To: design team
Subject: kick-off, one-cell FPV freestyle quadcopter

A distributor of model aircraft wants a palm-size quadcopter that pilots fly through its own camera, for acrobatics indoors and in dry weather outdoors. It sells to clubs and hobby shops, which also handle repairs, so wearing parts must be ordinary catalogue sizes. Plan for 3,000 a year.

What it must do:

- Wheelbase of 73 mm, measured diagonally between rotor axes.
- At most 110 mm wide, 95 mm long and 70 mm high, with propellers turning and aerials included.
- At most 30 g without its cell.
- Fly on the distributor's existing cell: 3.7 V nominal, 4.35 V full, 450 mAh, 12 x 7 mm in section, 12.5 g, with a PH 2.0 plug. The pilot changes it without tools.
- Full-throttle thrust of at least twice the take-off weight. Throttle swings between idle and full for the whole flight.
- Survive a 10 N knock on any motor, along the rotor axis, without breaking.
- When it meets a flat surface nose first, the lens must not touch.
- Analogue video on 5.8 GHz, with a 25 mW setting for countries that limit it, and a view of at least 110 degrees. Control is on 2.4 GHz.
- Propellers changed in the field without tools, and motors changed without soldering.
- Settings changed over micro-USB without taking the frame apart.

We have routing, milling, turning, sheet-metal and printing equipment in house, a moulding shop for plastics and rubber, die cutting, and a line that places and solders circuit boards. Outside suppliers cover castings, springs, gears, plating, cable sets, motors and fasteners.

# The design

The distributor's cell weighs 12.5 g and I aim for 29 g of craft, so take-off mass is 41.5 g, or 0.41 N. Twice that is 0.81 N, or 0.2 N a rotor. The hard load is the crash: 10 N on one motor is 25 times the craft's weight, so it sizes the arms.

**Keeping the discs clear of the body**

Forty-millimetre propellers are a catalogue size (1610) and suit a 73 mm diagonal. A square pattern would put each motor 25.8 mm from both centre lines. The front posts, which stand on either side of the lens at 6.75 mm from the centre line, would then be 19.7 mm from the nearest rotor axis, inside its disc of 20 mm radius. I make the X wider than it is long, at 37 degrees. The motors come to 29.15 mm sideways and 21.97 mm fore and aft. Front and rear discs are 3.9 mm apart, and the camera mount's sleeves clear the front discs by 0.7 mm.

Open propellers can cut fingers and eyes, so each gets a guard. A ring of 42 mm mean diameter, 1 mm thick and 8 mm high in polypropylene weighs about 1 g. Four would bring the craft from 26.4 to 30.2 g before anything holds them on, which is over the 30 g limit. I make the rings 5 mm high and leave them open for 100 degrees toward the body, where the arm, the camera mount and the plug holder need room. With its hub and three spokes a guard weighs 0.6 g. The hub sits under the motor pad, held by the motor's own three screws, and has six holes, so one moulding fits all four motors. The blades clear the ring by 0.5 mm, and front and rear rings are 0.9 mm apart. Fingers can still reach the blades from above, from below and through the opening. That hazard stays open: a closer guard must be worked out, and the instructions must carry a warning.

**Arms that take a knock**

One flat bottom plate carries everything. From motor axis to body edge an arm is 26.8 mm long, so 10 N gives 268 N mm. At 3.5 x 1.6 mm the section modulus is 1.49 mm³ and the stress 180 MPa. Glass laminate (FR4) bears 350 MPa. A 1.0 mm plate would see 460 MPa and break. The corners at the body raise the stress, so the outer roots get R1.5 and the inner ones R0.8. I estimate 250 MPa at the outer root, still to be tested.

A moulded nylon frame at 80 MPa would need arms 2.4 mm thick, and they would bend about 6.4 mm under the knock against 2.7 mm for the laminate. Carbon laminate would be stiffer than glass, but it conducts, and twelve motor wires bend over the plate's edges. I take glass and accept arms that ring at an estimated 160 Hz with the guards on them. The control board therefore sits on silicone dampers.

Both plates are drilled and routed from sheet, which asks for a radius in every inside corner; the smallest is 0.6 mm. Five holes of the bottom plate are countersunk from below.

**Thrust from one cell**

The motor is a catalogue 0802 outrunner of 17,000 rpm/V, driving the propeller directly. That is 0.56 mN m an ampere. I estimate 0.3 N a rotor at 45,000 rpm for 1.4 mN m, or 6.6 W at the shaft. An ideal disc of this size needs 3.0 W for 0.3 N, so 45 % is believable for such small blades. The torque takes 2.5 A, and with losses I count 3 A, which is the motor's continuous rating, so nothing is left over there, and a full cell of 4.35 V drives it higher. The peak is 5 A. At 45,000 rpm the motor generates 2.65 V, leaving about 1 V of the nominal 3.7 V to push the current through cell, bridge and winding.

Four rotors give 1.2 N, or 2.9 times the take-off weight. Diagonal pairs turn the same way, so yaw comes from torque differences.

The propeller is pushed onto a smooth 1 mm shaft. Its 0.99 mm bore grips the last 1.8 mm of the shaft, and a wider pilot leads it on. I estimate 30 N to pull it off, against 0.3 N of thrust.

**Fifteen millimetres for the electronics**

The stack sets the distance between the plates. From the bottom plate up it is spacer 4, damper 1.2, control board 1, processor 0.6, foam 3, video board 0.8 and the camera's socket 3.2 mm: 13.8 mm. Posts of 15 mm leave 1.2 mm for the camera's 0.6 mm wires. The video board has no screws. It is stuck on two foam blocks, one on the processor and one on the text overlay chip. The parts of both boards are placed and soldered on our own line.

The control board is a cross on a 25.5 mm square hole pattern turned 45 degrees. It carries four motor bridges, the flight processor, the receiver and the 5 V supply. Its motor sockets hang beneath it on both sides of the plate's cross bar, so a motor plug pulls straight down past the plate. The three motor screws also come out from below, and a motor is changed without soldering. The USB socket faces down into a window in the bottom plate.

The cell could ride on the roof, but it would cover the windows over the aerial plugs and the slot for the video aerial. It goes under the belly, in a soft strap hooked over the cross bar and against a foam pad. The price is that the cell must come out before the USB cable goes in.

**Soft parts at nose and tail**

The camera mount, plug holder and battery loop are moulded in TPU. At 3,000 a year a mould is worth making, and the seats come out alike; each is 0.3 mm smaller than what it grips. The mount slides over the two front posts and tilts the camera up 15 degrees, so the view is level when the craft leans 15 degrees into forward flight. Two ribs stand 3.6 mm ahead of the lens. A straight line from their tips to the front corners of the top plate clears the lens by more than 1 mm.

The plug holder sits on the rear post. It grips the battery plug, and a socket ahead of the post holds the video aerial's stub. The receiver's wire rises through an ear of the top plate. Its last 31 mm have no screen, a quarter wave at 2.4 GHz.

**Putting it together**

Loop and pad go on the bottom plate first, then motors with the guards beneath them, board screws and spacers. The control board and the plug holder, already joined by their soldered leads, go down together. The rear post is pushed through the holder, and the front posts and board nuts follow. Next come the camera in its mount, the foam blocks, the video board with the camera plugged in, and the top plate. The video aerial goes through its slot, and its plug is pressed on through the rear window. Propellers go on last. For service, the video aerial and three screws come out and the roof lifts.

**Check against the brief**

- Wheelbase: met, 73 mm.
- Size: met. Over the guards the craft is 101.3 mm wide and 86.9 mm long, and its height is 62 mm from battery loop to receiver wire, against 110, 95 and 70.
- Mass: 29 g without cell, of which an estimated 0.6 g is wires and small parts on the boards; to be weighed, as only 1 g is left.
- Cell: it slides into the strap and plugs in at the tail without tools. To be tested: how tight the strap is. Button heads would stand 1.3 mm below the plate, behind a pad squeezed to 1.5 mm, and a dented cell can burn. So the front and rear board screws, and the lower frame screws at the cell's ends, are countersunk flush. The windows beside those two board screws end 1 mm short of the 3.8 mm head at the front one and 0.6 mm at the rear; longer windows would leave only 0.1 and 0.3 mm of plate.
- Thrust: 2.9 times take-off weight by estimate, before the throttle cap; to be tested with it.
- Throttle duty: missed as it stands. The motors are at their continuous rating at 3.7 V and above it on a full cell, the PH plug carries about 12 A and each motor plug about 3 A, all above their catalogue ratings, and the board's return copper at the cell's pad gets hot if full throttle is held. The copper must be wider, by an amount still to be worked out on the board's layout. The flight processor must cap the throttle to what the plugs and motors bear in a heating test, which is still to be made. If that is under twice the take-off weight, the craft can't be released with the PH plug. Twice the weight already takes 15 W at the shafts, so 4 A before losses through a plug rated 2 A. The distributor must be asked for a stronger one on the cell, and the motor plugs must be a larger size.
- 10 N knock: 180 MPa in the plain arm and an estimated 250 at the root, against 350. That is the strength along the weave, which can't follow all four arms; the value off it must be worked out. To be tested, also in the 2.7 mm strips beside the windows, where the arms join the body.
- Lens: clear by more than 1 mm when the nose rests on a flat surface; to be tested at speed, where the soft ribs give. The guards reach 5.8 mm further forward than the ribs and touch first, but they give as well.
- Video and control: view met, 130 degrees against 110; 25 and 50 mW settings; both radio links to be tested.
- Propellers without tools: to be tested, at the estimated 30 N and with the rings round the fingers. The instructions must say to hold the motor: through an arm, 30 N would be 540 MPa and break it.
- Motors without soldering: met, with three screws and a plug.
- USB without opening the frame: to be tested, with the cell out. The rear board screw is flush, as a button head would start 2.4 mm from the socket's middle and could stop a cable plug's grip 1.3 mm short.
- Catalogue wearing parts: met for the 0802 motors, the 1610 propellers and the battery pad, a piece of stock foam tape; missed for the battery loop, which also wears and is our own part. A catalogue O-ring must replace the loop; its size, and how it hooks over the cross bar, are to be worked out. The guards are our own too, and like the plates they are replaced after a crash.
- 3,000 a year: the processes suit it; not costed.

Weak spots I still have to close: the propeller hub carries about 18 MPa where polycarbonate bears 14 for years, so it is a wearing part, and its hours of use must be worked out. The plug holder's mould has a shut-off without lean, which will wear and needs a replaceable insert. The guards' hubs lie under the heads of the motor screws, where polypropylene creeps; whether the locking patches then keep the screws in is to be tested. A ring that is pressed in rubs on the blades, so it must be made stiffer. On the boards, the bridge controllers' high-side pins see 3.9 V, the overlay chip's crystal has no load capacitors, and some video board pads lack thermal spokes and will be harder to solder. Capacitors and spokes must be added, and the 3.9 V compared with the controllers' limit. The high-side transistors' pinout must be confirmed on their data sheet before boards are ordered.

The model below has none of the changes called for above yet, from the closer, stiffer guard to the wider copper, the larger motor plugs and the catalogue loop. Its release waits for all of them, for the distributor's answer on the cell's plug, and for the heating test that sets the throttle cap.

design.py (build123d, millimetres) builds the pieces and their assembly, and ends with product, the parts list, where each made piece names the folder of its shop programs. Its other words: bodies: what moves as one, the first standing still; joins: how the copies of a body hold; joints: a tree, each at 0 in the pose drawn; cables: drawn only; order: each copy with the way it comes from, and how far; show: about six seconds of the product at work; in_place: wound, tied or threaded where it sits; yearly: how many are made in a year; spec: the ratings, loads, sizes and flows of such a product; drives: what moves each axis; tools: tool points with their payload; balances: it walks, flies, swims or balances. Part 1 of 2:

FILE: design.py
"""Micro FPV freestyle quadcopter, 73 mm wheelbase, one cell. The nose points to -y; +x is the craft's left."""

import math

from build123d import *


# Rotor pattern: an X that is wider than it is long
WHEELBASE, PATTERN_ANGLE = 73, 37
MOTOR_X = WHEELBASE / 2 * math.cos(math.radians(PATTERN_ANGLE))
MOTOR_Y = WHEELBASE / 2 * math.sin(math.radians(PATTERN_ANGLE))
# name: side, end, sense of turning seen from above, heading of the first blade
ROTORS = {"front left": (1, -1, 1, -90), "front right": (-1, -1, -1, -97), "rear right": (-1, 1, 1, -90), "rear left": (1, 1, -1, -96)}

# Frame
BOTTOM_T, TOP_T = 1.6, 1
BODY_HALF = 6.7
ARM_W, ARM_ANGLE, ARM_L = 3.5, 33, 29
PAD_R, PAD_TIP, PAD_BELLY, PAD_ROOT, PAD_HOLE = 5.3, (4.2, 6.8), (-2.9, 5), (-6.4, -2.6), 3.5
BAR_W, BAR_BOSS_R = 3, 2.2
ROOT_FILLETS = [(7, 12, 1.5), (0, 7, 0.8)]  # where the arms and the cross bar leave the body: from y, to y, radius
M2_CLEAR, M14_CLEAR = 2.1, 1.5
WINDOW_HALF, WINDOW_R = 4, 0.6
EAR_X, EAR_Y, EAR_HOLE = 7.2, -2.4, 2
VENT_W, VENTS = 1.5, [(-1.9, 0.3, 1.7, 90), (-1.9, -3.7, 4.9, 90), (1.2, -1.8, 3, 0), (1.2, -4, 3, 0)]  # x, y, length, heading
POST_D, POST_H, POST_X, POST_FRONT, POST_REAR = 3.5, 15, 6.75, -30.8, 31.5
POST_CORE, POST_THREAD, POST_CHAMFER = 1.6, 5.5, 0.2
POSTS = [(POST_X, POST_FRONT), (-POST_X, POST_FRONT), (0, POST_REAR)]

# Half outlines, nose to tail: x, y, corner radius
BOTTOM_EDGE = [(0, -34.3, 2), (3.7, -32.2, 1.5), (6.9, -34.1, 2), (9.5, -32.3, 2), (9.5, -24.7, 3), (BODY_HALF, -20.2, 3),
               (BODY_HALF, 17, 1), (5, 18.9, 1), (5, 23.3, 1), (3.9, 24.7, 1), (3.9, 33.7, 1), (0, 35, 2)]
NOSE_WINDOW = [(0, -31, 0.8), (4, -28.6, 2), (6.7, -27.6, 0.8), (7, -25.4, 1), (6, -23.7, 0.6), (2.2, -25.7, 0.8), (2, -22.2, 0.8), (0, -20.8, 0.8)]
# These three end short of the countersunk screws
FRONT_WINDOW = [(WINDOW_HALF, -15.1, WINDOW_R), (WINDOW_HALF, -4.7, WINDOW_R)]
USB_WINDOW = [(WINDOW_HALF, 4.7, WINDOW_R), (WINDOW_HALF, 15.5, WINDOW_R)]
TAIL_WINDOW = [(0, 21, 0.8), (1.6, 22.4, 0.8), (1.6, 27.6, 0.8), (0, 29, 0.8)]
TOP_EDGE = [(2.9, -30.2, 3), (5.1, -33.4, 2), (9.4, -33.4, 2.6), (9.4, -29, 2), (BODY_HALF, -24.3, 2), (BODY_HALF, -7.4, 1.5),
            (10.1, -2.4, 3), (BODY_HALF, 2.7, 1.5), (BODY_HALF, 16.6, 1), (4.9, 18.2, 1), (4.9, 31.7, 1.5), (0, 34.6, 2)]
LEAD_WINDOW = [(0, -26.9, 0.8), (2, -24.9, 0.8), (2, -21.4, 0.8), (0, -19.4, 0.8)]
ANTENNA_SLOT = [(0.9, 14.7, 0.6), (1.5, 20, 2), (1.5, 27.8, 1.2)]
# Whole outlines of the two stepped windows in the top plate
TOP_FRONT_WINDOW = [(-WINDOW_HALF, -8.2), (-WINDOW_HALF, -19), (-2.3, -19), (0, -16.6), (2.3, -19), (WINDOW_HALF, -19), (WINDOW_HALF, -9.5), (1.2, -9.5), (0, -8.2)]
TOP_REAR_WINDOW = [(-WINDOW_HALF, 14), (-WINDOW_HALF, 4.4), (-1, 4.4), (0.3, 3), (WINDOW_HALF, 3), (WINDOW_HALF, 14), (2.7, 14), (0, 11.7), (-2.7, 14)]

# Battery loop and pad, for a long 450 mAh cell of 12 x 7 mm section
LOOP_DROP, LOOP_T, LOOP_HALF, LOOP_R = 9.6, 0.9, 8.3, 7
LOOP_W, LOOP_END_W, LOOP_RISE = 4.2, 8, 3.2  # the eyes in its ends
CELL_PAD = (12, 8, 2)  # the cell squeezes it by a quarter and stretches the loop by 5 %

# Control board: whoop pattern, 25.5 mm square, turned 45 degrees
BOARD_SQUARE = 25.5
BOARD_R = BOARD_SQUARE / math.sqrt(2)
BOARD_SCREWS = [(BOARD_R, 0), (0, BOARD_R), (-BOARD_R, 0), (0, -BOARD_R)]
FLUSH_D = 3.8  # countersunk heads over the cell: the lower frame screws, and the front and rear board screws
FC_T, FC_HOLE, FC_MOUTH = 1, 3, 2.2
FC_QUARTER = [(19.2, 1.9, 0.3), (18.2, 2.4, 0.5), (15.2, 4.9, 0.5), (8.7, 4.9, 1), (5.3, 8.5, 1), (5.3, 15.2, 0.5), (2.4, 18.2, 0.5), (1.9, 19.2, 0.3)]
SPACER_AF, SPACER_H = 4, 4
DAMPER_D, DAMPER_LOW, DAMPER_HIGH, DAMPER_SQUEEZE = 4.2, 1.2, 0.8, 0.3
PIN_PITCH, PIN_D, PIN_HOLE = 1.25, 0.35, 0.5  # PicoBlade 1.25
SOCKET_X, SOCKET_PIN_Y = 11.8, 3.8
SOCKET, SOCKET_WALL, SOCKET_FLOOR, PIN_OFFSET = (5.5, 3.2, 4.2), 0.45, 1, 0.45
PLUG_RIM, PLUG_GRIP = 0.8, 0.04
USB_Y, USB_SHELL, USB_LEG_D, USB_LEG_X, USB_LEG_HOLE = 13.9, (7.5, 2.45, 6.5), 0.5, 3.4, 0.7  # USB micro-B
PROCESSOR = (7, 7, 0.6)  # UFQFPN48
OVERLAY, OVERLAY_AT = (6.1, 6.1, 1.1), (-1.4, 8.8)  # LGA16
RADIO_AT = (-3.2, -14)  # U.FL of the receiver

# Video board, on two blocks of acrylic foam tape for 150 C: one on the processor, one on the overlay chip, under the sockets
VTX_T, VTX_FOAM, SOCKET_FOAM = 0.8, (10, 7, 3), (6, 6, 2.5)  # the blocks
VTX_EDGE = [(5.5, -5.3, 1), (9.2, -1, 1), (9.2, 3.4, 1), (6.9, 5.8, 1), (7.7, 9, 1), (3.6, 13.6, 1)]
VIDEO_PIN_Y, VIDEO_MOUTH_Y = 8.2, 13.2
COAX_D, COAX_BASE, COAX_H, COAX_TAIL = 2, (2.6, 2.6, 0.35), 2.2, (1.3, 3, 0.85)  # U.FL
COAX_AT, COAX_TURN = (-2.3, 5.8), 20  # between the two blocks, and under the rear window of the top plate

# Solder pads for the wires
LINK_X, LINK_VTX_Y, LINK_FC_Y = [-4.2, -3, -1.8, -0.6, 0.6], -4.2, -10.4
BATTERY_PADS, BATTERY_HOLE = {"red": (3.6, 8), "black": (3.6, 11.3)}, 1.6

# Camera and its mount
CAMERA_TILT, LENS_Y, LENS_H = 15, -33.3, 10.8
LENS_D, LENS_L = 7, 5
CAMERA_NECK_D, CAMERA_NECK_L, CAMERA_W, CAMERA_L = 8, 1.5, 10, 11.5
NECK_ROOM_R = CAMERA_NECK_D / 2 + 0.2  # it flares by the camera's tilt, so that a level slide leaves it
SLEEVE_R = 3.35
MOUNT_FRONT, MOUNT_REAR, MOUNT_HALF, MOUNT_FLOOR = -34.5, -22, 6.5, 2
BROW_HALF, BEZEL_H, BEZEL_CORNER = 4.6, 0.4, 2
SCOOP_X, SCOOP_H, SCOOP_ANGLE, SCOOP_GAP = 8.7, 9, 20, 2
ARCH = [(4, 0), (4, 3.1), (2.6, 5.3)]
RIB_T, RIB = 1.5, [(-33.5, 0, 0), (-36.6, 0, 0.8), (-37.9, 2.4, 1.2), (-34.5, 6.9, 0), (-33.5, 6.9, 0)]
FLOOR_WINDOW = [(3.8, -30), (3.8, -27.2), (2, -25)]

# Battery plug (PH 2.0) and its holder
PH_BODY, PH_PITCH, PH_X, PH_Y = (3.4, 11.4, 5), 2, 6.4, 23.2
PH_SHROUD = (4.4, 5.4, 5.9)  # it bears on a shoulder in the holder when the cell is plugged in
HOLDER_H, HOLDER_OUT, HOLDER_L, HOLDER_CHAMFER, HOLDER_R = 8.7, 10.2, 6.4, 1.5, 3.1
SOFT_GRIP = 0.3  # by which each seat in TPU is smaller than what it holds

# Video antenna, 5.8 GHz sleeve dipole: radius, height along its axis. Its stub passes the slot in the top plate and sits in a socket of the plug holder
ANTENNA_Y, ANTENNA_RISE, ANTENNA_LEAN = 26.6, 1.6, 40  # on the centre line; the soft antenna leans as it is bent
STUB_D, STUB_L = 3.4, 7
ANTENNA = [(0, -STUB_L), (STUB_D / 2 - 0.4, -STUB_L), (STUB_D / 2, 0.4 - STUB_L), (STUB_D / 2, 0), (2.25, 0), (2.25, 10.2), (1.45, 12), (1.45, 22.8), (0.2, 22.8), (0.2, 23.6), (0, 23.6)]
MAST_SOCKET_W, MAST_SOCKET_BACK, MAST_SOCKET_ROOT = 5, -4, -2.2

# Motor: a catalogue outrunner of size 0802 with 9 teeth and 12 poles, wound, balanced and tested by its maker; heights from the motor pad
MOTOR_PCD, MOTOR_THREAD, MOTOR_PITCH = 6.6, 1.4, 0.3
FOOT_T, LOBE_R, FOOT_HUB_R, LOBES = 1.5, 1.3, 2.6, (30, 150, 270)
COLLAR_D, STATOR_Z, TUBE_D, TUBE_TOP = 3.8, 3, 3, 5.7
BUSH_BORE, BUSH_FLANGE_D, BUSH_FLANGE_T = 1.006, 2.6, 0.3
TEETH, STATOR_D, STATOR_H = 9, 8.2, 2.1  # ten sheets of 0.2 in their epoxy coat
YOKE_R, TOOTH_W, SHOE_R, SLOT_MOUTH = 2.1, 0.8, 3.6, 0.6
COIL_IN, COIL_OUT = 0.33, 0.65  # build of the coil at its inner and outer end
BELL_D, RING_BORE, RING_Z, RING_H = 10.5, 9.8, 3, 2.7
POLES, MAGNET_T, MAGNET_H, MAGNET_ARC = 12, 0.6, 2, 25
CAP_H, CAP_CROWN_R, CAP_SPIGOT, CAP_ROOM_R, CAP_ROOM_H, CAP_HUB_R, CAP_HUB_Z = 2.1, 2.4, 0.6, 4.4, 0.6, 1.3, 0.35
CAP_BOSS_R, CAP_BOSS_H = 1.6, 0.3  # the propeller stops on it
SPOKES, SPOKE_W, POCKET_R, POCKET_Z, CAP_HOLE_D, CAP_HOLE_R = 6, 0.5, (1.9, 4.5), 1.1, 2, 3.2
SHAFT_D, SHAFT_END, SHAFT_TOP, SHAFT_CHAMFER = 1, -1.3, 13, 0.1  # smooth and ground: the standard seat of 1 mm propellers
WASHER_D, WASHER_T, CLIP_D, CLIP_T, CLIP_GAP, END_PLAY = 2.4, 0.4, 2, 0.2, 0.6, 0.05
SHRINK_R, SHRINK = 2.9, (6.3, 3.1, 1.5)

# Propeller: the catalogue size 1610, 40 mm with 1 inch of pitch, a wearing part that the pilot buys again by the bag
PROP_D, HUB_D, HUB_H, CAMBER, TRAILING_T = 40, 4.4, 5, 0.05, 0.22
PROP_Z = RING_Z + RING_H + CAP_H + CAP_BOSS_H
# A pilot leads the 1 mm shaft to a short grip, 1 % tight: it goes on and comes off with about 30 N, and holds 14 mN m
HUB_PILOT, HUB_LEAD_IN, HUB_BORE, HUB_GRIP_L = 1.04, 0.3, 0.99, 2
# radius, trailing edge (across, height), leading edge (across, height), thickness
BLADE = [(0.8, (-1.1, 0.8), (1.7, 3.4), 1.2), (3, (-0.6, 0.9), (4, 3.6), 1), (6, (0, 1.1), (6, 3.8), 0.8), (9, (0.3, 1.2), (7.1, 3.9), 0.65),
         (12, (0.5, 1.5), (7.4, 3.7), 0.55), (15, (0.4, 1.6), (6.9, 3.3), 0.45), (18, (0.2, 1.6), (5.8, 2.8), 0.38), (20.4, (-0.2, 1.5), (4.5, 2.4), 0.3)]
# NACA four-digit thickness: share of the chord from the leading edge, share of the thickness
AEROFOIL = [(0, 0), (0.025, 0.44), (0.1, 0.78), (0.3, 1), (0.5, 0.88), (0.7, 0.61), (0.9, 0.24), (1, 0)]

# Guard: a ring round each propeller, open toward the body by GUARD_GAP degrees to either side; heights from the underside of the bottom plate
GUARD_R, GUARD_T, GUARD_H, GUARD_Z, GUARD_GAP = 21, 1, 5, 9.5, 50
GUARD_HUB_R, GUARD_HUB_T, GUARD_SPOKES, GUARD_SPOKE_W = 4.9, 1, 3, 1.2
GUARD_SPOKE = [(4, -1), (5, -2), (9.7, -2), (21.3, 8.2), (21.3, 10.3), (20.7, 10.3), (9, 0), (4, 0)]  # side outline: radius, height

BELLY = LOOP_DROP
DECK = BELLY + BOTTOM_T
ROOF = DECK + POST_H
FC_Z = DECK + SPACER_H + DAMPER_LOW
FC_TOP = FC_Z + FC_T
VTX_Z = FC_TOP + PROCESSOR[2] + VTX_FOAM[2]

UP = (Align.CENTER, Align.CENTER, Align.MIN)
DOWN = (Align.CENTER, Align.CENTER, Align.MAX)


def both_sides(half):
    """The corners of a half outline, followed by their images across the centre line."""
    return half + [(-x, *rest) for x, *rest in reversed(half) if x]


def rounded(corners):
    """A polygon with a radius at each corner."""
    with BuildSketch() as shape:
        with BuildLine():
            Polyline([(x, y) for x, y, _ in corners], close=True)
        make_face()
        for x, y, radius in corners:
            if radius:
                fillet(shape.vertices().sort_by_distance((x, y, 0))[0], radius)
    face = shape.face()
    return face if face.normal_at().Z > 0 else -face


def polar(radius, angle):
    return radius * math.cos(math.radians(angle)), radius * math.sin(math.radians(angle))


def motor_screw_places():
    """Three screws a motor, one of them toward the middle of the craft."""
    return [(side * (MOTOR_X + x), end * (MOTOR_Y + y)) for side, end, *_ in ROTORS.values() for x, y in (polar(MOTOR_PCD / 2, a) for a in LOBES)]


# ---------------------------------------------------------------- frame

def arm():
    """One arm with its pointed motor pad, about the motor's axis."""
    with BuildSketch() as shape:
        with BuildLine():
            ThreePointArc(PAD_TIP, PAD_BELLY, PAD_ROOT)
            Polyline(PAD_ROOT, (PAD_TIP[0], 0), PAD_TIP)
        make_face()
        Circle(PAD_R)
        Rectangle(ARM_L, ARM_W, rotation=ARM_ANGLE, align=(Align.MAX, Align.CENTER))
        for near, radius in ((PAD_TIP, 0.8), ((PAD_TIP[0], 3.2), 2.5), (PAD_ROOT, 2.5), (polar(PAD_R, 230), 2.5)):
            fillet(shape.vertices().sort_by_distance((*near, 0))[0], radius)
    return shape.sketch


def make_bottom_plate():
    with BuildPart() as plate:
        with BuildSketch() as plan:
            with Locations((MOTOR_X, MOTOR_Y)):
                add(arm())
            Rectangle(BOARD_R, BAR_W, align=(Align.MIN, Align.CENTER))
            with Locations((BOARD_R, 0)):
                Circle(BAR_BOSS_R)
            mirror(about=Plane.XZ)
            mirror(about=Plane.YZ)
            add(rounded(both_sides(BOTTOM_EDGE)))
            for near, far, radius in ROOT_FILLETS:
                fillet(plan.vertices().filter_by(lambda v: abs(abs(v.X) - BODY_HALF) < 0.01 and near < abs(v.Y) < far), radius)
            fillet(plan.vertices().filter_by(lambda v: abs(abs(v.Y) - BAR_W / 2) < 0.01 and abs(v.X) > 15), 1.5)
            for window in (NOSE_WINDOW, FRONT_WINDOW, USB_WINDOW, TAIL_WINDOW):
                add(rounded(both_sides(window)), mode=Mode.SUBTRACT)
        extrude(amount=BOTTOM_T)
        with Locations(*POSTS, *BOARD_SCREWS):
            Hole(M2_CLEAR / 2)
        with Locations(*motor_screw_places()):
            Hole(M14_CLEAR / 2)
        with Locations(*POSTS, *BOARD_SCREWS[1::2]):
            Cone(FLUSH_D / 2, M2_CLEAR / 2, (FLUSH_D - M2_CLEAR) / 2, align=UP, mode=Mode.SUBTRACT)
        with GridLocations(2 * MOTOR_X, 2 * MOTOR_Y, 2, 2):
            Hole(PAD_HOLE / 2)
    return plate.part


def make_top_plate():
    with BuildPart() as plate:
        with BuildSketch():
            add(rounded(both_sides(TOP_EDGE)))
            for window in (LEAD_WINDOW, ANTENNA_SLOT):
                add(rounded(both_sides(window)), mode=Mode.SUBTRACT)
            for window in (TOP_FRONT_WINDOW, TOP_REAR_WINDOW):
                add(rounded([(x, y, WINDOW_R) for x, y in window]), mode=Mode.SUBTRACT)
            for x, y, length, heading in VENTS:
                with Locations((x, y)):
                    SlotOverall(length, VENT_W, rotation=heading, mode=Mode.SUBTRACT)
        extrude(amount=TOP_T)
        with Locations(*POSTS):
            Hole(M2_CLEAR / 2)
        with Locations((EAR_X, EAR_Y), (-EAR_X, EAR_Y)):
            Hole(EAR_HOLE / 2)
    return plate.part


def make_guard():
    """A ring on three spokes, with its hub under the motor pad; +x points away from the body. Its six holes fit all four motors."""
    with BuildPart() as spoke:
        with BuildSketch(Plane.XZ):
            Polygon(*GUARD_SPOKE, align=None)
        extrude(amount=GUARD_SPOKE_W / 2, both=True)
    with BuildPart() as guard:
        Cylinder(GUARD_HUB_R, GUARD_HUB_T, align=DOWN)
        with PolarLocations(0, GUARD_SPOKES):
            add(spoke.part)
        with BuildSketch(Plane.XY.offset(GUARD_Z)):
            Circle(GUARD_R + GUARD_T / 2)
            Circle(GUARD_R - GUARD_T / 2, mode=Mode.SUBTRACT)
            Polygon((0, 0), polar(2 * GUARD_R, 180 - GUARD_GAP), polar(2 * GUARD_R, 180 + GUARD_GAP), align=None, mode=Mode.SUBTRACT)
        extrude(amount=GUARD_H)
        Hole(PAD_HOLE / 2)
        with PolarLocations(MOTOR_PCD / 2, 2 * len(LOBES), start_angle=LOBES[0]):
            Hole(M14_CLEAR / 2)
    return guard.part


def make_post():
    with BuildPart() as post:
        Cylinder(POST_D / 2, POST_H, align=UP)
        chamfer(post.edges().filter_by(GeomType.CIRCLE), POST_CHAMFER)
        Hole(POST_CORE / 2)
        with Locations((0, 0, 0), (0, 0, POST_H - POST_THREAD)):
            Cylinder(1, POST_THREAD, align=UP, mode=Mode.SUBTRACT)  # M2
    return post.part


def lens_plane():
    """The camera's frame in its mount: z looks out of the lens."""
    return Plane(origin=(0, LENS_Y - POST_FRONT, LENS_H), x_dir=(1, 0, 0), z_dir=(0, *polar(1, 180 - CAMERA_TILT)))


def make_camera_mount():
    """Two sleeves on the front posts, a cradle for the camera between them, and two bumper ribs."""
    front, rear = MOUNT_FRONT - POST_FRONT, MOUNT_REAR - POST_FRONT
    rib = rounded([(y - POST_FRONT, z, radius) for y, z, radius in RIB])
    with BuildPart() as mount:
        with BuildSketch(Plane.YZ):
            Polygon((front, 0), (rear, 0), (rear, 2 * MOUNT_FLOOR), (SLEEVE_R + 1, POST_H), (0.7 - SLEEVE_R, POST_H), (front, RIB[-1][1]), align=None)
        extrude(amount=MOUNT_HALF, both=True)
        with GridLocations(2 * POST_X, 0, 2, 1):
            Cylinder(SLEEVE_R, POST_H, align=UP)
        with BuildSketch(Plane.YZ.offset(POST_X), Plane.YZ.offset(-POST_X)):
            add(rib)
        extrude(amount=RIB_T / 2, both=True)
        # the face round the lens leans back with the camera
        with BuildSketch(lens_plane()):
            Rectangle(2 * BROW_HALF, POST_H)
        extrude(amount=SLEEVE_R, mode=Mode.SUBTRACT)
        # raised bezel with cut corners
        with BuildSketch(lens_plane()) as bezel:
            Rectangle(2 * BROW_HALF, 2 * BROW_HALF)
            chamfer(bezel.vertices(), BEZEL_CORNER)
        extrude(amount=BEZEL_H)
        split(bisect_by=Plane.XY.offset(POST_H), keep=Keep.BOTTOM)
        # seat of the lens barrel; behind it the cradle is open to the rear and above
        with Locations(lens_plane()):
            Cylinder((LENS_D - SOFT_GRIP) / 2, 2 * LENS_L, mode=Mode.SUBTRACT)
        with Locations(lens_plane().offset(-LENS_L)):
            Cone(NECK_ROOM_R + CAMERA_NECK_L * math.tan(math.radians(CAMERA_TILT)), NECK_ROOM_R, CAMERA_NECK_L, align=DOWN, mode=Mode.SUBTRACT)
        with BuildSketch(lens_plane().offset(0.2 - LENS_L - CAMERA_NECK_L)):
            with Locations((0, -CAMERA_W / 2 - 0.2)):
                Rectangle(CAMERA_W + 0.4, POST_H, align=(Align.CENTER, Align.MIN))
        extrude(amount=-CAMERA_L, mode=Mode.SUBTRACT)
        # arch under the lens and window under the camera
        with BuildSketch(Plane.XZ.offset(-front)):
            Polygon(*both_sides(ARCH), align=None)
        extrude(amount=front - 1, mode=Mode.SUBTRACT)
        with BuildSketch():
            Polygon(*both_sides([(x, y - POST_FRONT) for x, y in FLOOR_WINDOW]), align=None)
        extrude(amount=LENS_H - 2, mode=Mode.SUBTRACT)
        # the upper halves of the sleeves are cut back to the posts
        with BuildPart(mode=Mode.SUBTRACT):
            with BuildSketch(Plane(origin=(SCOOP_X, 0, SCOOP_H), x_dir=polar(1, -SCOOP_ANGLE), z_dir=polar(1, -SCOOP_ANGLE - 90))):
                Polygon((0, 1.5), (2.5, -0.5), (2.5, POST_H), (0, POST_H), align=None)
            extrude(amount=SLEEVE_R + 0.5, both=True)
            with Locations(Location((POST_X, 0, SCOOP_H + 0.8), (0, 0, -SCOOP_ANGLE))):
                Box(SLEEVE_R, SCOOP_GAP, POST_H, align=(Align.MIN, Align.CENTER, Align.MIN))
            mirror(about=Plane.YZ)
        with GridLocations(2 * POST_X, 0, 2, 1):
            Hole((POST_D - SOFT_GRIP) / 2)
    return mount.part


def mast_plane():
    """The video antenna's frame in the plug holder: z runs up the antenna."""
    return Plane(origin=(0, ANTENNA_Y - POST_REAR, POST_H + TOP_T + ANTENNA_RISE), x_dir=(1, 0, 0), z_dir=(0, *polar(1, 90 - ANTENNA_LEAN)))


def mast_socket():
    """Side outline of the antenna's socket, from the nose round to the root: y, z. Its top lies against the top plate."""
    nose, slope = mast_plane().from_local_coords((0, -MAST_SOCKET_W / 2, -STUB_L)), math.tan(math.radians(ANTENNA_LEAN))
    return [(nose.Y, nose.Z), (nose.Y + (POST_H - nose.Z) * slope, POST_H), (MAST_SOCKET_BACK, POST_H), (MAST_SOCKET_ROOT, HOLDER_H),
            (MAST_SOCKET_ROOT, nose.Z - (MAST_SOCKET_ROOT - nose.Y) * slope)]


def holder_blank():
    """A sleeve on the rear post, with a stepped tunnel beside it that grips the battery plug, and a socket ahead of it for the video antenna."""
    with BuildPart() as holder:
        with BuildSketch(Plane.XZ.offset(-HOLDER_R)) as section:
            Rectangle(HOLDER_OUT, HOLDER_H, align=Align.MIN)
            chamfer(section.vertices().group_by(Axis.X)[-1], HOLDER_CHAMFER)
        extrude(amount=HOLDER_L)
        for width, length, height in (PH_BODY, PH_SHROUD):
            with Locations((PH_X, HOLDER_R, HOLDER_H / 2)):
                Box(width - SOFT_GRIP, length, height - SOFT_GRIP, align=(Align.CENTER, Align.MAX, Align.CENTER), mode=Mode.SUBTRACT)
        Cylinder(HOLDER_R, HOLDER_H, align=UP)
        with BuildSketch(Plane.YZ):
            Polygon(*reversed(mast_socket()), align=None)
        extrude(amount=MAST_SOCKET_W / 2, both=True)
        Hole((POST_D - SOFT_GRIP) / 2)
    return holder.part


def make_plug_holder():
    blank = holder_blank()
    with BuildPart() as holder:
        add(blank)
        with Locations(mast_plane()):
            Hole((STUB_D - SOFT_GRIP) / 2)
    return holder.part


def make_battery_loop():
    """A soft strap under the belly; the eye in each end is stretched over the cross bar."""
    with BuildPart() as loop:
        with BuildSketch(Plane.XZ):
            for inset, mode in ((0, Mode.ADD), (LOOP_T, Mode.SUBTRACT)):
                add(rounded(both_sides([(LOOP_HALF - inset, inset - LOOP_DROP, LOOP_R - inset), (LOOP_HALF - inset, LOOP_RISE, 0)])), mode=mode)
        extrude(amount=LOOP_END_W / 2, both=True)
        with BuildSketch(Plane.YZ):
            add(rounded(both_sides([(LOOP_W / 2, -LOOP_DROP - 1, 0), (LOOP_W / 2, -6.5, 3), (LOOP_END_W / 2, -1.5, 3), (LOOP_END_W / 2, LOOP_RISE, 1.5)])))
            with Locations((0, BOTTOM_T / 2)):
                Rectangle(BAR_W - SOFT_GRIP, BOTTOM_T - SOFT_GRIP, mode=Mode.SUBTRACT)
        extrude(amount=LOOP_HALF + 1, both=True, mode=Mode.INTERSECT)
    return loop.part


def foam_pad(length, width, thickness):
    with BuildPart() as pad:
        with BuildSketch():
            RectangleRounded(length, width, 0.8)
        extrude(amount=thickness)
    return pad.part


def make_battery_pad():
    with BuildPart() as pad:
        Box(*CELL_PAD, align=UP)
    return pad.part


def make_video_pad():
    return foam_pad(*VTX_FOAM)


def make_socket_pad():
    return foam_pad(*SOCKET_FOAM)


# ---------------------------------------------------------------- motor and propeller

def slot_corners():
    """One winding slot, between two teeth, about the x axis; its mouth runs out past the rim."""
    half = 180 / TEETH
    flank = [Vector(along, -TOOTH_W / 2).rotate(Axis.Z, half) for along in (YOKE_R, SHOE_R)]
    mouth = (SHOE_R - SLOT_MOUTH / 2 * math.sin(math.radians(half))) / math.cos(math.radians(half))
    side = [(p.X, p.Y, 0.18) for p in flank] + [(mouth, SLOT_MOUTH / 2, 0), (STATOR_D / 2 + 0.4, SLOT_MOUTH / 2, 0.18)]
    return [(x, -y, r) for x, y, r in side] + side[::-1]


def make_motor_base():
    """The motor's fixed part: three tapped lobes, the tube with its two bushes, and the coated stator stack."""
    slot = rounded(slot_corners())
    with BuildPart() as base:
        with BuildSketch() as foot:
            Circle(FOOT_HUB_R)
            with PolarLocations(MOTOR_PCD / 4, len(LOBES), start_angle=LOBES[0]):
                SlotCenterToCenter(MOTOR_PCD / 2, 2 * LOBE_R)
            fillet(foot.vertices().filter_by(lambda v: abs(math.hypot(v.X, v.Y) - FOOT_HUB_R) < 0.01 and abs(v.Y) > 0.01), 1.7)
        extrude(amount=FOOT_T)
        Cylinder(COLLAR_D / 2, STATOR_Z, align=UP)
        Cylinder(TUBE_D / 2, TUBE_TOP, align=UP)
        with Locations((0, 0, -BUSH_FLANGE_T), (0, 0, TUBE_TOP)):
            Cylinder(BUSH_FLANGE_D / 2, BUSH_FLANGE_T, align=UP)
        with BuildSketch(Plane.XY.offset(STATOR_Z)):
            Circle(STATOR_D / 2)
            with PolarLocations(0, TEETH, start_angle=180 / TEETH):
                add(slot, mode=Mode.SUBTRACT)
        extrude(amount=STATOR_H)
        Hole(BUSH_BORE / 2)
        with PolarLocations(MOTOR_PCD / 2, len(LOBES), start_angle=LOBES[0]):
            Cylinder(MOTOR_THREAD / 2, FOOT_T, align=UP, mode=Mode.SUBTRACT)
    return base.part


def make_winding():
    """Nine coils, and the ring of crossover wires that joins them under the stack."""
    with BuildPart() as coil:
        for radius, build in ((YOKE_R + 0.2, COIL_IN), (SHOE_R - 0.2, COIL_OUT)):
            with BuildSketch(Plane.YZ.offset(radius)):
                with Locations((0, STATOR_H / 2)):
                    RectangleRounded(TOOTH_W + 2 * build, STATOR_H + 2 * build, build + 0.1)
        loft()
        with Locations((0, 0, STATOR_H / 2)):
            Box(STATOR_D, TOOTH_W, STATOR_H, mode=Mode.SUBTRACT)
    with BuildPart() as winding:
        with PolarLocations(0, TEETH):
            add(coil.part)
        with BuildSketch(Plane.XY.offset(-COIL_OUT)):
            Circle(YOKE_R + 0.9)
            Circle(YOKE_R + 0.5, mode=Mode.SUBTRACT)
        extrude(amount=0.3)
    return winding.part


def cap_pocket():
    """The pocket between two spokes, about the x axis."""
    with BuildSketch() as pocket:
        root = SPOKE_W / 2 / math.sin(math.pi / SPOKES)
        x, y = polar(BELL_D, 180 / SPOKES)
        Polygon((root, 0), (root + x, -y), (root + x, y), align=None)
        Circle(POCKET_R[1], mode=Mode.INTERSECT)
        Circle(POCKET_R[0], mode=Mode.SUBTRACT)
        fillet(pocket.vertices().filter_by(lambda v: abs(v.Y) > 0.01), 0.55)
    return pocket.sketch


def make_bell_cap():
    crown = [(BELL_D / 2, 0.3), (4.3, 1.6), (CAP_CROWN_R, CAP_H)]
    with BuildPart() as cap:
        with BuildSketch(Plane.XZ):
            with BuildLine():
                ThreePointArc(*crown)
                Polyline(crown[-1], (0, CAP_H), (0, CAP_HUB_Z), (CAP_HUB_R, CAP_HUB_Z), (CAP_HUB_R, CAP_ROOM_H), (CAP_ROOM_R, CAP_ROOM_H),
                         (CAP_ROOM_R, -CAP_SPIGOT), (RING_BORE / 2, -CAP_SPIGOT), (RING_BORE / 2, 0), (BELL_D / 2, 0), crown[0])
            make_face()
        revolve(axis=Axis.Z)
        pocket = cap_pocket()
        with BuildSketch(Plane.XY.offset(POCKET_Z)):
            with PolarLocations(0, SPOKES):
                add(pocket)
        extrude(amount=CAP_H, mode=Mode.SUBTRACT)
        with Locations((0, 0, CAP_H)):
            Cylinder(CAP_BOSS_R, CAP_BOSS_H, align=UP)
        with PolarLocations(CAP_HOLE_R, SPOKES):
            Hole(CAP_HOLE_D / 2)
        Hole(SHAFT_D / 2)
    return cap.part


def make_flux_ring():
    """The steel ring of the bell, with its twelve magnets."""
    with BuildPart() as magnet:
        with BuildSketch(Plane.XZ):
            with Locations((RING_BORE / 2 - MAGNET_T, RING_H - CAP_SPIGOT)):
                Rectangle(MAGNET_T + 0.1, MAGNET_H, align=(Align.MIN, Align.MAX))
        revolve(axis=Axis.Z, revolution_arc=MAGNET_ARC)
    with BuildPart() as ring:
        Cylinder(BELL_D / 2, RING_H, align=UP)
        Hole(RING_BORE / 2)
        with PolarLocations(0, POLES):
            add(magnet.part)
    return ring.part


def make_shaft():
    """The motor's shaft, with the washer and the clip that hold it under the base."""
    washer_z = -BUSH_FLANGE_T - END_PLAY
    with BuildPart() as shaft:
        with Locations((0, 0, SHAFT_END)):
            Cylinder(SHAFT_D / 2, SHAFT_TOP - SHAFT_END, align=UP)
        chamfer(shaft.edges().filter_by(GeomType.CIRCLE), SHAFT_CHAMFER)
        with Locations((0, 0, washer_z)):
            Cylinder(WASHER_D / 2, WASHER_T, align=DOWN)
        with BuildSketch(Plane.XY.offset(washer_z - WASHER_T)):
            Circle(CLIP_D / 2)
            Rectangle(CLIP_D, CLIP_GAP, align=(Align.MIN, Align.CENTER), mode=Mode.SUBTRACT)
        extrude(amount=-CLIP_T)
    return shaft.part


def make_lead_sleeve():
    length, width, height = SHRINK
    with BuildPart() as sleeve:
        with BuildSketch(Plane.YZ):
            with Locations((0, height / 2)):
                SlotOverall(width, height)
                SlotOverall(width - 0.5, height - 0.5, mode=Mode.SUBTRACT)
        extrude(amount=length)
    return sleeve.part


def mean_point(trailing, leading, share):
    """A point of a blade's cambered middle line, at a share of the chord behind the leading edge."""
    chord = Vector(trailing) - Vector(leading)
    return Vector(leading) + chord * share + (0, 4 * CAMBER * chord.length * share * (1 - share))


def blade_section(radius, trailing, leading, thickness):
    """A cambered aerofoil with a round nose and a fine trailing edge."""
    upper, lower = ([mean_point(trailing, leading, share) + (0, side * (thickness * full + TRAILING_T * share ** 2) / 2) for share, full in AEROFOIL] for side in (1, -1))
    steps = [math.sqrt(share) for share, _ in AEROFOIL]
    skin = Edge.make_spline(upper[::-1] + lower[1:], parameters=[1 - step for step in steps[::-1]] + [1 + step for step in steps[1:]])
    with BuildSketch(Plane.YZ.offset(radius)) as section:
        with BuildLine():
            add(skin)
            Line(lower[-1], upper[-1])
        make_face()
    return section.sketch


def make_propeller_ccw():
    with BuildPart() as blade:
        loft([blade_section(*row) for row in BLADE])
        Cylinder(PROP_D / 2, 3 * HUB_H, mode=Mode.INTERSECT)
    with BuildPart() as propeller:
        Cylinder(HUB_D / 2, HUB_H, align=UP, rotation=(0, 0, 115))
        fillet(propeller.edges().sort_by(Axis.Z)[-1], 0.6)
        with PolarLocations(0, 2):
            add(blade.part)
        Hole(HUB_BORE / 2)
        with Locations(Plane.XY.reverse()):
            CounterSinkHole(HUB_PILOT / 2, HUB_PILOT / 2 + HUB_LEAD_IN, HUB_H - HUB_GRIP_L, 90)
    return propeller.part


def make_propeller_cw():
    other_hand = make_propeller_ccw()
    with BuildPart() as propeller:
        add(other_hand)
        mirror(about=Plane.XZ, mode=Mode.REPLACE)
    return propeller.part


# ---------------------------------------------------------------- boards and plugs

def socket_pins(x, y):
    return [(x + k * PIN_PITCH, y) for k in (-1, 0, 1)]


def make_control_board():
    """A cross with an open eye in each tip for a damper."""
    half = [(x, -y, r) for x, y, r in reversed(FC_QUARTER)] + FC_QUARTER
    with BuildPart() as board:
        with BuildSketch():
            add(rounded(both_sides(half)))
            with PolarLocations(BOARD_R, 4):
                Circle(FC_HOLE / 2, mode=Mode.SUBTRACT)
                Rectangle(FC_HOLE, FC_MOUTH, align=(Align.MIN, Align.CENTER), mode=Mode.SUBTRACT)
        extrude(amount=FC_T)
        with Locations(*[pin for side, end, *_ in ROTORS.values() for pin in socket_pins(side * SOCKET_X, end * SOCKET_PIN_Y)]):
            Hole(PIN_HOLE / 2)
        with Locations((USB_LEG_X, USB_Y), (-USB_LEG_X, USB_Y)):
            Hole(USB_LEG_HOLE / 2)
        with Locations(*BATTERY_PADS.values()):
            Hole(BATTERY_HOLE / 2)
    return board.part


def make_video_board():
    with BuildPart() as board:
        extrude(rounded(both_sides(VTX_EDGE)), amount=VTX_T)
        with Locations(*socket_pins(0, VIDEO_PIN_Y)):
            Hole(PIN_HOLE / 2)
    return board.part


def make_processor():
    with BuildPart() as chip:
        Box(*PROCESSOR, align=UP)
    return chip.part


def make_overlay_chip():
    with BuildPart() as chip:
        Box(*OVERLAY, align=UP)
    return chip.part


def socket_shell():
    """A three-way PicoBlade housing with its contact pins; the mouth looks up."""
    width, depth, height = SOCKET
    with BuildPart() as shell:
        Box(width, depth, height, align=UP)
        with Locations((0, 0, SOCKET_FLOOR)):
            Box(width - 2 * SOCKET_WALL, depth - 2 * SOCKET_WALL, height, align=UP, mode=Mode.SUBTRACT)
        with Locations((0, depth / 2, height / 2)):
            Box(1, 2 * SOCKET_WALL, 1.7, mode=Mode.SUBTRACT)
        with Locations(*socket_pins(0, PIN_OFFSET)):
            Cylinder(PIN_D / 2, height - 1, align=UP)
    return shell.part


def make_motor_socket():
    shell = socket_shell()
    with BuildPart() as socket:
        add(shell)
        with Locations(*socket_pins(0, PIN_OFFSET)):
            Cylinder(PIN_D / 2, FC_T + 0.3, align=DOWN)
    return socket.part


def make_video_socket():
    """The same housing lying on its side, with bent legs."""
    shell, reach = socket_shell(), VIDEO_MOUTH_Y - VIDEO_PIN_Y - SOCKET[2]
    with BuildPart() as socket:
        with Locations(Location((0, reach, SOCKET[1] / 2), (-90, 0, 0))):
            add(shell)
        with Locations(*[(x, 0, SOCKET[1] / 2 - PIN_OFFSET) for x, _ in socket_pins(0, 0)]):
            Cylinder(PIN_D / 2, SOCKET[1] / 2 - PIN_OFFSET + VTX_T + 0.3, align=DOWN)
            with Locations((0, -0.2, 0)):
                Box(0.4, reach + 0.2, 0.4, align=(Align.CENTER, Align.MIN, Align.CENTER))
    return socket.part


def make_lead_plug():
    """A three-way PicoBlade plug, about the mouth of its socket; the wires leave at the top."""
    width, depth, height = SOCKET
    with BuildPart() as plug:
        Box(width - 2 * SOCKET_WALL + PLUG_GRIP, depth - 2 * SOCKET_WALL + PLUG_GRIP, height - SOCKET_FLOOR, align=DOWN)
        chamfer(plug.edges().group_by(Axis.Z)[0], 0.2)
        Box(width, depth - 0.2, PLUG_RIM, align=UP)
        with Locations(*[(x, y, -0.9) for x, y in socket_pins(0, PIN_OFFSET)]):
            Cylinder(PIN_D / 2, height, align=DOWN, mode=Mode.SUBTRACT)
    return plug.part


def make_usb_socket():
    width, depth, height = USB_SHELL
    with BuildPart() as socket:
        with BuildSketch() as shell:
            Rectangle(width, depth)
            chamfer(shell.vertices().group_by(Axis.Y)[-1], 0.9)
        extrude(amount=-height)
        with BuildSketch(Plane.XY.offset(-height)) as mouth:
            Rectangle(6.9, 1.85)
            chamfer(mouth.vertices().group_by(Axis.Y)[-1], 0.72)
            with Locations((0, -0.35)):
                Rectangle(5, 0.6, mode=Mode.SUBTRACT)
        extrude(amount=3.5, mode=Mode.SUBTRACT)
        with GridLocations(2 * USB_LEG_X, 0, 2, 1):
            Cylinder(USB_LEG_D / 2, FC_T + 0.2, align=UP)
    return socket.part


def make_coax_socket():
    with BuildPart() as socket:
        Box(*COAX_BASE, align=UP)
        Cylinder(COAX_D / 2, 1.25, align=UP)
    return socket.part


def make_coax_plug():
    width, reach, height = COAX_TAIL
    with BuildPart() as plug:
        with Locations((0, 0, COAX_BASE[2])):
            Cylinder(COAX_D / 2 + 0.25, COAX_H - COAX_BASE[2], align=UP)
            Cylinder(COAX_D / 2 - 0.02, 0.95, align=UP, mode=Mode.SUBTRACT)
        with Locations((0, 0, COAX_H)):
            Box(width, reach, height, align=(Align.CENTER, Align.MIN, Align.MAX))
    return plug.part


def make_battery_plug():
    width, _, height = PH_SHROUD
    with BuildPart() as plug:
        Box(*PH_BODY, align=(Align.CENTER, Align.MIN, Align.CENTER))
        with Locations((0, PH_BODY[1], 0)):
            Box(*PH_SHROUD, align=(Align.CENTER, Align.MAX, Align.CENTER))
        with BuildSketch(Plane.XZ.offset(-PH_BODY[1])):
            Rectangle(width - 1.2, height - 1)
            with Locations((width / 2 - 0.6, 0)):
                Rectangle(0.6, 1.2)
            with GridLocations(0, PH_PITCH, 1, 2):
                Rectangle(0.5, 0.5, mode=Mode.SUBTRACT)
        extrude(amount=4.8, mode=Mode.SUBTRACT)
    return plug.part


def make_camera():
    """Lens barrel, holder and two stacked boards; it looks along +z."""
    body_z = -LENS_L - CAMERA_NECK_L
    with BuildPart() as camera:
        with BuildSketch(Plane.XZ):
            with BuildLine():
                RadiusArc((0, -0.35), (1.1, -0.6), 2.5)
                Polyline((1.1, -0.6), (1.3, -0.25), (1.9, -0.25), (2.2, 0), (LENS_D / 2 - 0.4, 0), (LENS_D / 2, -0.4), (LENS_D / 2, -LENS_L),
                         (CAMERA_NECK_D / 2, -LENS_L), (CAMERA_NECK_D / 2, body_z), (0, body_z), (0, -0.35))
            make_face()
        revolve(axis=Axis.Z)
        with BuildSketch(Plane.XY.offset(body_z)):
            RectangleRounded(CAMERA_W, CAMERA_W, 0.8)
        extrude(amount=-CAMERA_L - body_z)
        with BuildSketch(Plane.XY.offset(0.8 - CAMERA_L)):
            Rectangle(CAMERA_W, CAMERA_W)
            Rectangle(CAMERA_W - 2, CAMERA_W - 2, mode=Mode.SUBTRACT)
        extrude(amount=1.2, mode=Mode.SUBTRACT)
    return camera.part


def make_video_antenna():
    with BuildPart() as antenna:
        with BuildSketch(Plane.XZ):
            add(rounded([(r, z, {10.2: 1.5, 12: 1.5}.get(z, 0)) for r, z in ANTENNA]))
        revolve(axis=Axis.Z)
    return antenna.part


# ---------------------------------------------------------------- fasteners

def button_screw(length):
    """M2 button head, 3.5 x 1.3, with a 1.3 mm hexagon socket."""
    with BuildPart() as screw:
        with BuildSketch(Plane.XZ):
            with BuildLine():
                RadiusArc((0.95, 1.3), (1.75, 0.3), 1.4)
                Polyline((1.75, 0.3), (1.75, 0), (1, 0), (1, 0.2 - length), (0.8, -length), (0, -length), (0, 1.3), (0.95, 1.3))
            make_face()
        revolve(axis=Axis.Z)
        with BuildSketch(Plane.XY.offset(1.3)):
            RegularPolygon(0.65, 6, major_radius=False)
        extrude(amount=-0.9, mode=Mode.SUBTRACT)
    return screw.part


def flush_screw(length):
    """M2 countersunk head of 90 degrees, with a 1.3 mm hexagon socket; its length includes the head."""
    with BuildPart() as screw:
        with BuildSketch(Plane.XZ):
            with BuildLine():
                Polyline((FLUSH_D / 2, 0), (1, 1 - FLUSH_D / 2), (1, 0.2 - length), (0.8, -length), (0, -length), (0, 0), close=True)
            make_face()
        revolve(axis=Axis.Z)
        with BuildSketch():
            RegularPolygon(0.65, 6, major_radius=False)
        extrude(amount=-0.7, mode=Mode.SUBTRACT)
    return screw.part


FRAME_SCREW_L, BOARD_SCREW_L, MOTOR_SCREW_L = 5, 12, 4


def make_frame_screw():
    return button_screw(FRAME_SCREW_L)


def make_board_screw():
    return button_screw(BOARD_SCREW_L)


def make_flush_frame_screw():
    return flush_screw(FRAME_SCREW_L)


def make_flush_board_screw():
    return flush_screw(BOARD_SCREW_L)


def make_motor_screw():
    with BuildPart() as screw:
        Cylinder(1.25, 0.8, align=UP)  # JCIS 10-70 pan head
        fillet(screw.edges().sort_by(Axis.Z)[-1], 0.25)
        Cylinder(MOTOR_THREAD / 2, MOTOR_SCREW_L, align=DOWN)
        with BuildSketch(Plane.XY.offset(0.8)):
            Rectangle(1.4, 0.35)
            Rectangle(0.35, 1.4)
        extrude(amount=-0.45, mode=Mode.SUBTRACT)
    return screw.part


def hexagon(across_flats, height):
    """A hexagon with an M2 thread through it."""
    with BuildPart() as body:
        with BuildSketch():
            RegularPolygon(across_flats / 2, 6, major_radius=False)
        extrude(amount=height)
        Hole(1)
    return body.part


def make_spacer():
    return hexagon(SPACER_AF, SPACER_H)


NUT_H = 1.6


def make_board_nut():
    return hexagon(SPACER_AF, NUT_H)


def make_damper():
    with BuildPart() as damper:
        with Locations((0, 0, FC_T)):
            Cylinder(DAMPER_D / 2, DAMPER_HIGH + DAMPER_SQUEEZE, align=UP)
        Cylinder(DAMPER_D / 2, DAMPER_LOW, align=DOWN)
        fillet(damper.edges().filter_by(GeomType.CIRCLE), 0.25)
        Cylinder(FC_HOLE / 2, FC_T, align=UP)
        Hole(M2_CLEAR / 2)
    return damper.part


# ---------------------------------------------------------------- places

MOTORS = [Location((side * MOTOR_X, end * MOTOR_Y, DECK), (0, 0, 0 if end > 0 else 180)) for side, end, *_ in ROTORS.values()]
BELLS = [Location((side * MOTOR_X, end * MOTOR_Y, DECK), (0, 0, heading)) for side, end, _, heading in ROTORS.values()]
GUARDS = [Location((side * MOTOR_X, end * MOTOR_Y, BELLY), (0, 0, 90 - 90 * side)) for side, end, *_ in ROTORS.values()]
ARMS = [Location((side * MOTOR_X, end * MOTOR_Y, DECK), (0, 0, end * (90 + side * (ARM_ANGLE - 90)) + 180)) for side, end, *_ in ROTORS.values()]
SOCKETS = [Location((side * SOCKET_X, end * (SOCKET_PIN_Y - PIN_OFFSET), FC_Z), (0, 180, 0) if end > 0 else (180, 0, 0)) for side, end, *_ in ROTORS.values()]
VIDEO_MOUTH = Location((0, VIDEO_MOUTH_Y, VTX_Z + VTX_T + SOCKET[1] / 2), (-90, 0, 0))
CAMERA = Location((0, POST_FRONT, DECK)) * lens_plane().location
MAST = Location((0, POST_REAR, DECK)) * mast_plane().location
COAX_SOCKETS = [Location((*COAX_AT, VTX_Z + VTX_T)), Location((*RADIO_AT, FC_TOP))]
COAX_PLUGS = [COAX_SOCKETS[0] * Rotation(0, 0, COAX_TURN), COAX_SOCKETS[1]]
FLIP = (180, 0, 0)


# ---------------------------------------------------------------- wires: each point is x, y, z and a direction

WIRE_D, POWER_D, COAX_CABLE_D, BEND_R = 0.6, 1.5, 1, 1.9


def wire(diameter, finish, *points):
    return {"d": diameter, "finish": finish, "through": [["frame", [round(v, 2) for v in at], [round(v, 2) for v in Vector(way).normalized()]] for at, way in points]}


def motor_wire(side, end, k):
    """One phase: from the winding through the sleeve, flat along the arm, over its edge, under the plate and up into the plug."""
    inward, across = Vector(polar(-1, ARM_ANGLE)), Vector(polar(1, ARM_ANGLE - 90))
    motor, pin = Vector(MOTOR_X, MOTOR_Y, DECK), Vector(SOCKET_X + k * PIN_PITCH, SOCKET_PIN_Y, FC_Z - SOCKET[2] - PLUG_RIM)
    swing, up, lying = Vector(polar(1, 74)), Vector(0, 0, 1), WIRE_D / 2 + 0.15

    def on_arm(distance, height):
        return motor + inward * distance + across * k * 0.75 + up * height

    brink = pin + swing * 5.6 + up * (DECK + lying - pin.Z)
    points = [(on_arm(YOKE_R + 0.7, SHRINK[2] / 2), inward), (on_arm(SHRINK_R + SHRINK[0], SHRINK[2] / 2), inward), (on_arm(16.2 - 1.9 * k, lying), inward),
              (brink, -swing), (pin + swing * BEND_R - up * BEND_R, -swing), (pin, up)]
    return wire(WIRE_D, "black rubber", *[[(side * v.X, end * v.Y, v.Z) for v in point] for point in points])


def camera_wire(k, finish):
    """From the back of the camera, under the top plate, over the video socket and round into its plug."""
    x, top = k * 0.75, ROOF - WIRE_D / 2 - 0.05
    pin = (VIDEO_MOUTH * Location((k * PIN_PITCH, PIN_OFFSET, PLUG_RIM))).position
    turn = pin.Y + 3.4
    return wire(WIRE_D, finish, ((CAMERA * Location((x, 3.8, -CAMERA_L))).position, (0, 1, 0.4)), ((x - 0.9, -14, top - 1), (-0.1, 1, 0.15)),
                ((x - 1.2, -5, top - 0.3), (0, 1, 0)), ((x + 1.2, 8, top), (0.1, 1, 0)), ((pin.X + 0.4, turn, top), (-0.1, 1, 0)),
                ((pin.X + 0.2, turn + BEND_R, top - BEND_R), (0, 0, -1)), ((pin.X, turn, top - 2 * BEND_R), (0, -1, 0)), (pin, (0, -1, 0)))

def link_wire(x):
    return wire(WIRE_D, "black rubber", ((x, LINK_VTX_Y, VTX_Z - WIRE_D / 2), (0, -1, 0)), ((x, LINK_FC_Y, FC_TOP + WIRE_D / 2), (0, -1, -0.5)))


def battery_wire(colour, level, sag):
    """From the back of the plug, past the USB socket, and up into its hole in the control board."""
    (x, y), z = BATTERY_PADS[colour], DECK + HOLDER_H / 2 + level * PH_PITCH / 2
    return wire(POWER_D, colour + " plastic", ((PH_X, PH_Y, z), (0, -1, 0)), ((PH_X - 0.4, y + 5, z - sag), (-0.15, -1, 0)), ((x, y, FC_Z - 0.3), (-0.5, -0.6, 0.6)))


def coax_tail(plug):
    """Where the cable leaves a U.FL plug, and its direction."""
    return (plug * Location((0, COAX_TAIL[1], COAX_H - COAX_TAIL[2] / 2))).position, plug.y_axis.direction


RADIO_BARE = ((9, -1.4, ROOF + 5.6), (0.2, 0.15, 1))

if __name__ == "__main__":
    post, frame_screw, board_screw, motor_screw = make_post(), make_frame_screw(), make_board_screw(), make_motor_screw()
    flush_frame_screw, flush_board_screw, guard = make_flush_frame_screw(), make_flush_board_screw(), make_guard()
    spacer, damper, board_nut = make_spacer(), make_damper(), make_board_nut()
    motor_base, winding, lead_sleeve = make_motor_base(), make_winding(), make_lead_sleeve()
    bell_cap, flux_ring, shaft = make_bell_cap(), make_flux_ring(), make_shaft()
    propeller_ccw, propeller_cw = make_propeller_ccw(), make_propeller_cw()
    motor_socket, lead_plug, coax_socket, coax_plug = make_motor_socket(), make_lead_plug(), make_coax_socket(), make_coax_plug()
    assembly = Compound(children=[
        Location((0, 0, BELLY)) * make_bottom_plate(),  # Bottom plate-1
        Location((0, 0, ROOF)) * make_top_plate(),  # Top plate-1
        *[Location((x, y, DECK)) * post for x, y in POSTS],  # Post
        *[Location((x, y, BELLY), FLIP) * flush_frame_screw for x, y in POSTS],  # Flush frame screw
        *[Location((x, y, ROOF + TOP_T)) * frame_screw for x, y in POSTS],  # Frame screw
        Location((0, 0, BELLY)) * make_battery_loop(),  # Battery loop-1
        Location((0, 0, BELLY - CELL_PAD[2])) * make_battery_pad(),  # Battery pad-1
        Location((0, POST_FRONT, DECK)) * make_camera_mount(),  # Camera mount-1
        CAMERA * make_camera(),  # Camera-1
        Location((0, POST_REAR, DECK)) * make_plug_holder(),  # Plug holder-1
        Location((PH_X, PH_Y, DECK + HOLDER_H / 2)) * make_battery_plug(),  # Battery plug-1
        *[Location((x, y, BELLY), FLIP) * board_screw for x, y in BOARD_SCREWS[0::2]],  # Board screw
        *[Location((x, y, BELLY), FLIP) * flush_board_screw for x, y in BOARD_SCREWS[1::2]],  # Flush board screw
        *[Location((x, y, DECK)) * spacer for x, y in BOARD_SCREWS],  # Spacer
        *[Location((x, y, FC_Z)) * damper for x, y in BOARD_SCREWS],  # Damper
        *[Location((x, y, FC_TOP + DAMPER_HIGH)) * board_nut for x, y in BOARD_SCREWS],  # Board nut
        Location((0, 0, FC_Z)) * make_control_board(),  # Control board-1
        Location((0, 0, FC_TOP)) * make_processor(),  # Processor-1
        Location((*OVERLAY_AT, FC_TOP)) * make_overlay_chip(),  # Overlay chip-1
        Location((0, USB_Y, FC_Z)) * make_usb_socket(),  # USB socket-1
        *[place * motor_socket for place in SOCKETS],  # Motor socket
        *[place * Location((0, 0, SOCKET[2])) * lead_plug for place in SOCKETS],  # Lead plug
        Location((0, 0, FC_TOP + PROCESSOR[2])) * make_video_pad(),  # Video pad-1
        Location((*OVERLAY_AT, FC_TOP + OVERLAY[2])) * make_socket_pad(),  # Socket pad-1
        Location((0, 0, VTX_Z)) * make_video_board(),  # Video board-1
        Location((0, VIDEO_PIN_Y, VTX_Z + VTX_T)) * make_video_socket(),  # Video socket-1
        VIDEO_MOUTH * lead_plug,  # Lead plug-5
        *[place * coax_socket for place in COAX_SOCKETS],  # Coax socket
        *[place * coax_plug for place in COAX_PLUGS],  # Coax plug
        MAST * make_video_antenna(),  # Video antenna-1
        *[place * motor_base for place in MOTORS],  # Motor base
        *[place * guard for place in GUARDS],  # Guard
        *[Location((x, y, BELLY - GUARD_HUB_T), FLIP) * motor_screw for x, y in motor_screw_places()],  # Motor screw
        *[place * Location((0, 0, STATOR_Z)) * winding for place in MOTORS],  # Winding
        *[place * Location((SHRINK_R, 0, 0)) * lead_sleeve for place in ARMS],  # Lead sleeve
        *[place * shaft for place in BELLS],  # Shaft
        *[place * Location((0, 0, RING_Z + RING_H)) * bell_cap for place in BELLS],  # Bell cap
        *[place * Location((0, 0, RING_Z)) * flux_ring for place in BELLS],  # Flux ring
        *[place * Location((0, 0, PROP_Z)) * propeller_ccw for place in BELLS[0::2]],  # Propeller CCW
        *[place * Location((0, 0, PROP_Z)) * propeller_cw for place in BELLS[1::2]],  # Propeller CW
    ])


def copies(piece, count):
    return [f"{piece}-{n}" for n in range(1, count + 1)]


def tapped(d, pitch, start, end, male=False):
    return {"male": male, "d": d, "pitch": pitch, "from": list(start), "to": list(end)}


PROPELLERS = ["Propeller CCW-1", "Propeller CW-1", "Propeller CCW-2", "Propeller CW-2"]
MOTOR_NUMBERS = range(1, len(ROTORS) + 1)
ABOVE, BELOW = [0, 0, 1], [0, 0, -1]
MOTOR = "brushless outrunner motor 0802, 17000 rpm/V, 1 cell, 5 A, 1 mm shaft"
PROPELLER = "two-blade propeller 1610, 40 mm, push fit for a 1 mm shaft"
STATOR_PARTS, ROTOR_PARTS = ("Motor base", "Winding", "Lead sleeve"), ("Bell cap", "Flux ring", "Shaft")


def motor_joins(n):
    return [[PROPELLERS[n - 1], f"Shaft-{n}", "press"], [f"Motor socket-{n}", "Control board-1", "solder"], [f"Lead plug-{n}", f"Motor socket-{n}", "press"]]


def throttle(*turns):
    """Turns of each rotor since the start, in its own sense."""
    return {name: 360 * count * sense for (name, (_, _, sense, _)), count in zip(ROTORS.items(), turns)}


product = {
    "name": "Micro FPV freestyle quadcopter, 73 mm, 1S",
    "yearly": 3000,
    "pieces": {
        # A knock of 10 N on a motor gives 180 of the glass laminate's 350 MPa in its arm of 3.5 x 1.6; the arms ring at about 160 Hz
        "Bottom plate": {"folder": "bottom_plate", "material": "FR4", "finish": "#343434 plastic"},
        "Top plate": {"folder": "top_plate", "material": "FR4", "finish": "#444444 plastic"},
        "Post": {"folder": "post", "material": "aluminium 6061-T6", "finish": "black anodised",
                 "threads": [tapped(2, 0.4, (0, 0, 0), (0, 0, POST_THREAD)), tapped(2, 0.4, (0, 0, POST_H), (0, 0, POST_H - POST_THREAD))]},
        "Guard": {"folder": "guard", "material": "PP", "finish": "black plastic"},
        "Camera mount": {"folder": "camera_mount", "material": "TPU", "finish": "black plastic"},
        "Plug holder": {"folder": "plug_holder", "material": "TPU", "finish": "black plastic"},
        "Battery loop": {"folder": "battery_loop", "material": "TPU", "finish": "black plastic"},
        "Battery pad": {"bought": "single-sided foam tape 12 x 2 mm, cut to 8 mm", "material": "foam", "finish": "black foam", "grams": 0.03},
        "Video pad": {"folder": "video_pad", "material": "foam", "finish": "black foam"},
        "Socket pad": {"folder": "socket_pad", "material": "foam", "finish": "black foam"},
        "Control board": {"folder": "control_board", "material": "FR4", "finish": "#1c2f5e plastic"},
        "Video board": {"folder": "video_board", "material": "FR4", "finish": "#1c2f5e plastic"},
        "Propeller CCW": {"bought": PROPELLER + ", anticlockwise", "material": "PC", "finish": "#5a524f clear", "grams": 0.21},
        "Propeller CW": {"bought": PROPELLER + ", clockwise", "material": "PC", "finish": "#5a524f clear", "grams": 0.21},
        # one motor is these six parts, 1.9 g without its plug
        "Motor base": {"bought": MOTOR, "material": "aluminium 7075-T6", "finish": "black anodised", "grams": 0.7,
                       "threads": [tapped(MOTOR_THREAD, MOTOR_PITCH, (*polar(MOTOR_PCD / 2, a), 0), (*polar(MOTOR_PCD / 2, a), FOOT_T)) for a in LOBES]},
        "Winding": {"bought": MOTOR, "material": "copper", "finish": "copper", "grams": 0.28},
        "Lead sleeve": {"bought": MOTOR, "material": "rubber", "finish": "black rubber", "grams": 0.1},
        "Bell cap": {"bought": MOTOR, "material": "aluminium 7075-T6", "finish": "black anodised", "grams": 0.25},
        "Flux ring": {"bought": MOTOR, "material": "steel", "finish": "blackened steel", "grams": 0.46},
        "Shaft": {"bought": MOTOR, "material": "stainless steel 420", "finish": "stainless steel", "grams": 0.1},
